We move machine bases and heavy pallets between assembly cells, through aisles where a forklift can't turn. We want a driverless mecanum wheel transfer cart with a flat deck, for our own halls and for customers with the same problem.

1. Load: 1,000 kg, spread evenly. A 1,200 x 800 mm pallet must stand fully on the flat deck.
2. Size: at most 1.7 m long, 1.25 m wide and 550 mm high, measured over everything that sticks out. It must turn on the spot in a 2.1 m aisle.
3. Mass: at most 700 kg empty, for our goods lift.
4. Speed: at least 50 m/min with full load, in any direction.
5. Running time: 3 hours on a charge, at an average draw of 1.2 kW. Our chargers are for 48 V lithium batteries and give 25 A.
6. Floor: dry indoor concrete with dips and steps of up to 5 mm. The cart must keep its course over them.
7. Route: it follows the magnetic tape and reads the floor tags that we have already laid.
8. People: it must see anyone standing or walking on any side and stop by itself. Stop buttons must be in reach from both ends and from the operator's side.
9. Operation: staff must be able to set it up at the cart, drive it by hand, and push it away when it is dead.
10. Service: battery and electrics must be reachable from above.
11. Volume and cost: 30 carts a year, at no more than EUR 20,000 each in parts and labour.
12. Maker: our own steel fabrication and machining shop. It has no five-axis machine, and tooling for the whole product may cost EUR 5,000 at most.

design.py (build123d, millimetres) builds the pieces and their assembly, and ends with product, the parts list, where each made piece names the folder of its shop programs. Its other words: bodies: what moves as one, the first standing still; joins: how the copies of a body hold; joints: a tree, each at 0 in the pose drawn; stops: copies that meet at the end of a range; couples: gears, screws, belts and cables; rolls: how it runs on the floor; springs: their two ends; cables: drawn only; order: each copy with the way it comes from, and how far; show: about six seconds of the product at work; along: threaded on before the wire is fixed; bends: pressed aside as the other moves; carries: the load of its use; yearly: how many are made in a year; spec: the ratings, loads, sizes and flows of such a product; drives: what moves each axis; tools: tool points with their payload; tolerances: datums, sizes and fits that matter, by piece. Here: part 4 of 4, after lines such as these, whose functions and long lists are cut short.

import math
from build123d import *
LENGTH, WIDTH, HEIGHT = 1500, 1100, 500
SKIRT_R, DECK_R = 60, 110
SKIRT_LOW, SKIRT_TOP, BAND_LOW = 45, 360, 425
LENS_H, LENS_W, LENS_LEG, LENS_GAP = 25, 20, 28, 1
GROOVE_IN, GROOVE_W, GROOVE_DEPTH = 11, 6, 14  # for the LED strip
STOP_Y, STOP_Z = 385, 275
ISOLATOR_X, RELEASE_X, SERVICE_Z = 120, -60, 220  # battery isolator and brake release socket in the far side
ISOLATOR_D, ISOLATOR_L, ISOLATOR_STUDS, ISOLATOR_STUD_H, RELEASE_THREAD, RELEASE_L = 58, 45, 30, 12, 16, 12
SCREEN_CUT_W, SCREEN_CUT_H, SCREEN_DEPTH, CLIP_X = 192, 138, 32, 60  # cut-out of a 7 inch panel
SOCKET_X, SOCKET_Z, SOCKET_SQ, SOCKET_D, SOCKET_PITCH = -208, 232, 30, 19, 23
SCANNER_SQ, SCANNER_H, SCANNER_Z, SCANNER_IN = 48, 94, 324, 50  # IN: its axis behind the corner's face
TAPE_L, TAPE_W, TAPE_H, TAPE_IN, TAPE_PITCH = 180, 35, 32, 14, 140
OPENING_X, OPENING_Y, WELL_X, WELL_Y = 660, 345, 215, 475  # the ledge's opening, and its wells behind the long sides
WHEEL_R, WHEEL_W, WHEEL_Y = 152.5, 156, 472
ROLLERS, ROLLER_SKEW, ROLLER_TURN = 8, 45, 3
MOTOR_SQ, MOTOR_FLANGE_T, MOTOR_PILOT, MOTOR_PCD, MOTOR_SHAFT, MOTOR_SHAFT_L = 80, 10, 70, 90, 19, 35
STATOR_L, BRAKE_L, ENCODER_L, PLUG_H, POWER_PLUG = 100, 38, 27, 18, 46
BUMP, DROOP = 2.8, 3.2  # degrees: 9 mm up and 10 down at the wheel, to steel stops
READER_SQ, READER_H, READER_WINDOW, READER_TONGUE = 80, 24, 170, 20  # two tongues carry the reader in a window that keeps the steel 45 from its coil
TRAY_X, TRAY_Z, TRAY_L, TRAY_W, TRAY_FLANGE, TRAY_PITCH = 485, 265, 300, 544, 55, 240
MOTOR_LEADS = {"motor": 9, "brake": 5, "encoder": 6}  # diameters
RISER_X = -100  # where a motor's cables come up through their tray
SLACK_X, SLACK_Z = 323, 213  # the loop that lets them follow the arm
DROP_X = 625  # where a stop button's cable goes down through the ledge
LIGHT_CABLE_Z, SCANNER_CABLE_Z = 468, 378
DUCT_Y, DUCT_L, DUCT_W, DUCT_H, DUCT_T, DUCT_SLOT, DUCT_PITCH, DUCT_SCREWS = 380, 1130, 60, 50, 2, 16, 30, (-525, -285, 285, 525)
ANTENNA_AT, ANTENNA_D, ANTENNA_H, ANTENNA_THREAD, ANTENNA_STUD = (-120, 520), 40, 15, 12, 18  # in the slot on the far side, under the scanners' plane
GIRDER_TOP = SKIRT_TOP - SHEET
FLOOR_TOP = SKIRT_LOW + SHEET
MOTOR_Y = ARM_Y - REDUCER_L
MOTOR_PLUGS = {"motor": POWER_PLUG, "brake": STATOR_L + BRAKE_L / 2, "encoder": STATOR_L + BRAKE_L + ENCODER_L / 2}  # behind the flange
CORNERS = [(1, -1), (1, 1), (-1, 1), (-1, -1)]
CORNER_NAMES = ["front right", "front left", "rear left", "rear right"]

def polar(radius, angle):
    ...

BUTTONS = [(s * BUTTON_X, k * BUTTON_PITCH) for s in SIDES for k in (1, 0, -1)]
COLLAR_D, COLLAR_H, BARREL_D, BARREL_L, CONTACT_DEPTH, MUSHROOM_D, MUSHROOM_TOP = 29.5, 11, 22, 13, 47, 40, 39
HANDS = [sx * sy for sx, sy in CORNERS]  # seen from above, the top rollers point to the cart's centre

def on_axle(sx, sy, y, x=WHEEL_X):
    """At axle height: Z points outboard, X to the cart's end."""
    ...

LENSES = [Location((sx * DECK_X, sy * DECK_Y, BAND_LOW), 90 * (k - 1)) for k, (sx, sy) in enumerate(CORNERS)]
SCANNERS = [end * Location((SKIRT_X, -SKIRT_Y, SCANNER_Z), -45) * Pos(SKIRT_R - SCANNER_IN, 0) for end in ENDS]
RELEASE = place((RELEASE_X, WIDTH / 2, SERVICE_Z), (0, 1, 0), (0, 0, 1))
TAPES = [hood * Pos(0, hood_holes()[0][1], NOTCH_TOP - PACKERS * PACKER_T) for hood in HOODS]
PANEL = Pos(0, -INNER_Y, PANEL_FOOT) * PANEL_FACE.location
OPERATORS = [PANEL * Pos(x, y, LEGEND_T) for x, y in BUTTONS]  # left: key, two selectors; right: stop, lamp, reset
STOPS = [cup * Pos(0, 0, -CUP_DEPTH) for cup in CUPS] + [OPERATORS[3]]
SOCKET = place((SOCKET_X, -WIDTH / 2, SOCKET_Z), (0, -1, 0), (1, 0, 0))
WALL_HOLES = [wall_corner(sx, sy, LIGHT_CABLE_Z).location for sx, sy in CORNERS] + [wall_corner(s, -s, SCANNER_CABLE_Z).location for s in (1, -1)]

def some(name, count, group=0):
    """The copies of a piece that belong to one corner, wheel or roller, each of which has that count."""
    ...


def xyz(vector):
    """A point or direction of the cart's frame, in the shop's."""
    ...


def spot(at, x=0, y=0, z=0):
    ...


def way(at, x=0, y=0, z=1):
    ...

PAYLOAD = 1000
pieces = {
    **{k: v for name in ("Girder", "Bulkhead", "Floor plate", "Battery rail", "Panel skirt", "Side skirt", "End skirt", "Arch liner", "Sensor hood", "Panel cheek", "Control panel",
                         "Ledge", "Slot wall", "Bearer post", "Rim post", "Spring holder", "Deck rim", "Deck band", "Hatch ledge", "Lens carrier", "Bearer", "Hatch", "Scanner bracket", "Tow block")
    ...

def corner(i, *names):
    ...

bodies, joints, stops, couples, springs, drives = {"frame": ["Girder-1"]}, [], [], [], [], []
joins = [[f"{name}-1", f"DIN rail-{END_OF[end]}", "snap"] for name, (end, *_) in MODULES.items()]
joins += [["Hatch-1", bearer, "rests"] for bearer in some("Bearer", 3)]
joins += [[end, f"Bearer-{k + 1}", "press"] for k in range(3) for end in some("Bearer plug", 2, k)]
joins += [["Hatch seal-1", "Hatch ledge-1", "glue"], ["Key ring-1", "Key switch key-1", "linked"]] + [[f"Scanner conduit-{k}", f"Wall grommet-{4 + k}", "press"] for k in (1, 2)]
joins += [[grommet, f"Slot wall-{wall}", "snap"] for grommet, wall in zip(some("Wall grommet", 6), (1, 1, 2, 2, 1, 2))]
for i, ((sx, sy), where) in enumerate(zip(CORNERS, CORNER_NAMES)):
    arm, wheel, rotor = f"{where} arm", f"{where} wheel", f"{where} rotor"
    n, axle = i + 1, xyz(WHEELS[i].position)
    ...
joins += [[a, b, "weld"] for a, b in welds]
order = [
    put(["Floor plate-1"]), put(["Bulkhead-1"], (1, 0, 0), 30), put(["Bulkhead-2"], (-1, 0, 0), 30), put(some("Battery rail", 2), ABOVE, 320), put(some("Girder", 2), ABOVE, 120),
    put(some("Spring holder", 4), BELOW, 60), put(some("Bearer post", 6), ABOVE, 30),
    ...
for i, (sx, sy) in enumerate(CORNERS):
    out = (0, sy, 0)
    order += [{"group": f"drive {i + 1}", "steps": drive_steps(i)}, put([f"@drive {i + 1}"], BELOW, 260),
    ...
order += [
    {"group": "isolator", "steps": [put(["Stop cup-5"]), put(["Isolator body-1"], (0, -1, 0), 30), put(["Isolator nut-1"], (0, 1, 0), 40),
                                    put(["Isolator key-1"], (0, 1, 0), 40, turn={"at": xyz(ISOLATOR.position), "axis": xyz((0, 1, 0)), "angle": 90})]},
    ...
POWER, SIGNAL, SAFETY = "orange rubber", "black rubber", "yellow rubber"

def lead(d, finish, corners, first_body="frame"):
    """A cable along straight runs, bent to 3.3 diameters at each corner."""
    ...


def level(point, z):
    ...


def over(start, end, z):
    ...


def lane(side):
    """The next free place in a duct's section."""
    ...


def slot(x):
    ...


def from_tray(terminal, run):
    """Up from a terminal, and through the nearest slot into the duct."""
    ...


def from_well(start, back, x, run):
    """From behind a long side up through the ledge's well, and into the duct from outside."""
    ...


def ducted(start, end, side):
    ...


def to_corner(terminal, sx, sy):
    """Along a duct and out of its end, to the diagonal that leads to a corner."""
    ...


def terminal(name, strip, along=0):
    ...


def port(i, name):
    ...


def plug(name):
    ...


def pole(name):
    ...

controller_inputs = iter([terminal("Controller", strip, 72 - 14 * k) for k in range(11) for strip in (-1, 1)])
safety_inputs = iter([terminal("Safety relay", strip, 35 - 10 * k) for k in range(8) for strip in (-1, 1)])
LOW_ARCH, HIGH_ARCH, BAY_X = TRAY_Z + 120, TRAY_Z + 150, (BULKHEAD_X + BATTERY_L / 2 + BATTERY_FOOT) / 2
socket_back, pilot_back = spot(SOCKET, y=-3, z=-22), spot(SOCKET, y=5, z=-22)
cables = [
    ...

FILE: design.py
    lead(5, SIGNAL, over(pole("data"), next(controller_inputs), HIGH_ARCH)),
    lead(5, "violet rubber", over(next(controller_inputs), port(3, "bus in"), LOW_ARCH)),
    lead(5, "violet rubber", ducted(port(3, "bus out"), port(0, "bus in"), -1)),
    lead(5, "violet rubber", over(port(0, "bus out"), port(1, "bus in"), HIGH_ARCH + 15)),
    lead(5, "violet rubber", ducted(port(1, "bus out"), port(2, "bus in"), 1)),
    lead(5, SIGNAL, [Vector(-READER_SQ / 2, 0, FLOOR_TOP + READER_H / 2), Vector(-BAY_X, 0, FLOOR_TOP + READER_H / 2), *over(Vector(-BAY_X, 0, 0), next(controller_inputs), HIGH_ARCH)[1:]])]

for i, (sx, sy) in enumerate(CORNERS):
    arm, riser_x = f"{CORNER_NAMES[i]} arm", sx * (TRAY_X + RISER_X)
    outlet = {name: spot(on_axle(sx, sy, MOTOR_Y), -MOTOR_SQ / 2 - PLUG_H, 0, -behind) for name, behind in MOTOR_PLUGS.items()}
    slack = {name: [at, Vector(sx * SLACK_X, at.Y, WHEEL_R), Vector(sx * SLACK_X, at.Y, SLACK_Z)] for name, at in outlet.items()}
    foot = {name: Vector(riser_x, at.Y, SLACK_Z) for name, at in outlet.items()}
    brake = ducted(foot["brake"], plug(f"brake {i + 1}"), sy) if sx > 0 else over(foot["brake"], plug(f"brake {i + 1}"), TRAY_Z + 60)
    cables += [lead(MOTOR_LEADS["motor"], POWER, slack["motor"] + over(foot["motor"], port(i, "motor"), TRAY_Z + 95), arm),
               lead(MOTOR_LEADS["encoder"], "green rubber", slack["encoder"] + over(foot["encoder"], port(i, "encoder"), TRAY_Z + 78), arm),
               lead(MOTOR_LEADS["brake"], SIGNAL, slack["brake"] + brake, arm)]
    run, drop = lane(sy), Vector(sx * DROP_X, sy * STOP_Y, STOP_Z)
    cables.append(lead(6, SAFETY, [*from_tray(plug(f"stop {i + 1}"), run), run + Vector(sx * DUCT_L / 2, 0, 0), level(drop, run.Z), drop, spot(STOPS[i], z=-CONTACT_DEPTH)]))
    way_out, rise = to_corner(plug(f"light {i + 1}"), sx, sy), spot(WALL_HOLES[i], z=-40)
    strip = spot(LENSES[i], *polar(DECK_R - GROOVE_IN - 1.5, 45), LENS_H - 2)
    cables.append(lead(3.5, SIGNAL, [*way_out, *over(level(rise, way_out[-1].Z), strip, LIGHT_CABLE_Z)]))
for k, s in enumerate((1, -1)):
    for d, finish, end, up in ((6, SAFETY, next(safety_inputs), -2.5), (4, SIGNAL, next(controller_inputs), 3.5)):  # supply, field inputs and stop outputs; warning output
        cables.append(lead(d, finish, [*to_corner(end, s, -s), spot(WALL_HOLES[4 + k], up, 0, -36), spot(SCANNERS[k], -SCANNER_SQ / 2, 0, SCANNER_CABLE_Z + up - SCANNER_Z)]))
    start = spot(TAPES[2 * k + 1], 0, TAPE_W / 2, -TAPE_H / 4)
    turn = Vector(s * (OPENING_X - 12), 0, start.Z)
    cables.append(lead(5, SIGNAL, [start, *(ducted(turn, next(controller_inputs), -1) if s > 0 else over(turn, next(controller_inputs), LOW_ARCH))]))
    start, run = spot(TAPES[2 * k], s * DUCT_PITCH, TAPE_W / 2, -TAPE_H / 4), lane(-s)
    cables.append(lead(5, SIGNAL, from_well(start, start + Vector(0, s * 56, 0), start.X, run) + from_tray(next(controller_inputs), run)[::-1]))
for k, (at, (x, y)) in enumerate(zip(OPERATORS, BUTTONS)):
    end, run = {0: terminal("Converter", 1, -14), 3: plug("stop 5")}.get(k) or next(safety_inputs if k == 5 else controller_inputs), lane(-1)
    cables.append(lead(4, SAFETY if k in (3, 5) else SIGNAL, from_well(spot(at, z=-CONTACT_DEPTH), spot(at, z=-CONTACT_DEPTH - 30), slot(x - y / 2), run) + from_tray(end, run)[::-1]))
mode_blocks = spot(OPERATORS[0], 5, -14, -CONTACT_DEPTH)
for start, back, x in ((mode_blocks, mode_blocks + way(PANEL, z=-30), slot(SOCKET_X + DUCT_PITCH)), (pilot_back, pilot_back + way(SOCKET, z=-40), slot(SOCKET_X))):
    run = lane(-1)
    cables.append(lead(4, SAFETY, from_well(start, back, x, run) + from_tray(next(safety_inputs), run)[::-1]))
run = lane(-1)
cables.append(lead(6, SIGNAL, from_well(spot(PANEL, z=-SCREEN_DEPTH), spot(PANEL, z=-SCREEN_DEPTH - 50), 0, run) + from_tray(next(controller_inputs), run)[::-1]))
run = lane(1)
cables.append(lead(5, SIGNAL, from_well(spot(RELEASE, z=-RELEASE_L), spot(RELEASE, z=-RELEASE_L - 60), slot(RELEASE_X), run) + from_tray(plug("release"), run)[::-1]))
run, start = lane(1), Vector(*ANTENNA_AT, SKIRT_TOP - ANTENNA_STUD)
cables.append(lead(3, SIGNAL, from_well(start, level(start, GIRDER_TOP - 30), slot(start.X), run) + from_tray(terminal("Radio receiver", -1), run)[::-1]))

# ---------------------------------------------------------------- show
ARMS = [f"{where} arm" for where in CORNER_NAMES]
SIDEWAYS = {f"{where} wheel": 180 * hand for where, hand in zip(CORNER_NAMES, HANDS)}  # the diagonal pairs turn against each other
SIDEWAYS |= {f"{where} roller {k + 1}": 720 for where in CORNER_NAMES for k in range(ROLLERS)}
show = [{"move": {"roll": 900}, "seconds": 2}, {"move": {arm: BUMP for arm in ARMS}, "seconds": 0.4}, {"move": {arm: 0 for arm in ARMS}, "seconds": 0.4},
        {"move": SIDEWAYS, "seconds": 1.5}, {"move": {"roll": 0}, "seconds": 2}]

product = {
    "name": "Mecanum wheel transfer cart",
    "yearly": 30,
    "pieces": pieces,
    "bodies": bodies,
    "joins": joins,
    "joints": joints,
    "stops": stops,
    "couples": couples,
    "springs": springs,
    "bends": [corner(i, "Load spring", other) for i in range(4) for other in ("Spring holder", "Limit screw")],
    "drives": drives,
    "tools": [{"on": "Hatch-1", "at": [0, 0, HEIGHT], "payload_kg": PAYLOAD}],
    "carries": [{"on": ["Hatch-1"], "newtons": PAYLOAD * 9.81}],
    "rolls": {"along": xyz((1, 0, 0)), "wheels": [[f"{where} wheel", *some("Roller tread", ROLLERS, i)] for i, where in enumerate(CORNER_NAMES)]},  # it also runs sideways and spins on the spot
    "cables": cables,
    "order": order,
    "show": show,
    "tolerances": {"together": [["Bulkhead", "Seat base"]]},
    "spec": {"size": [WIDTH, LENGTH, HEIGHT], "grams": 620000, "volts": 48, "watts": 1200, "run_hours": 3,
             "ip": 20},  # that of the units in the trays; the sealed hatch keeps spills off them, but the body is open underneath, and is for dry floors
}
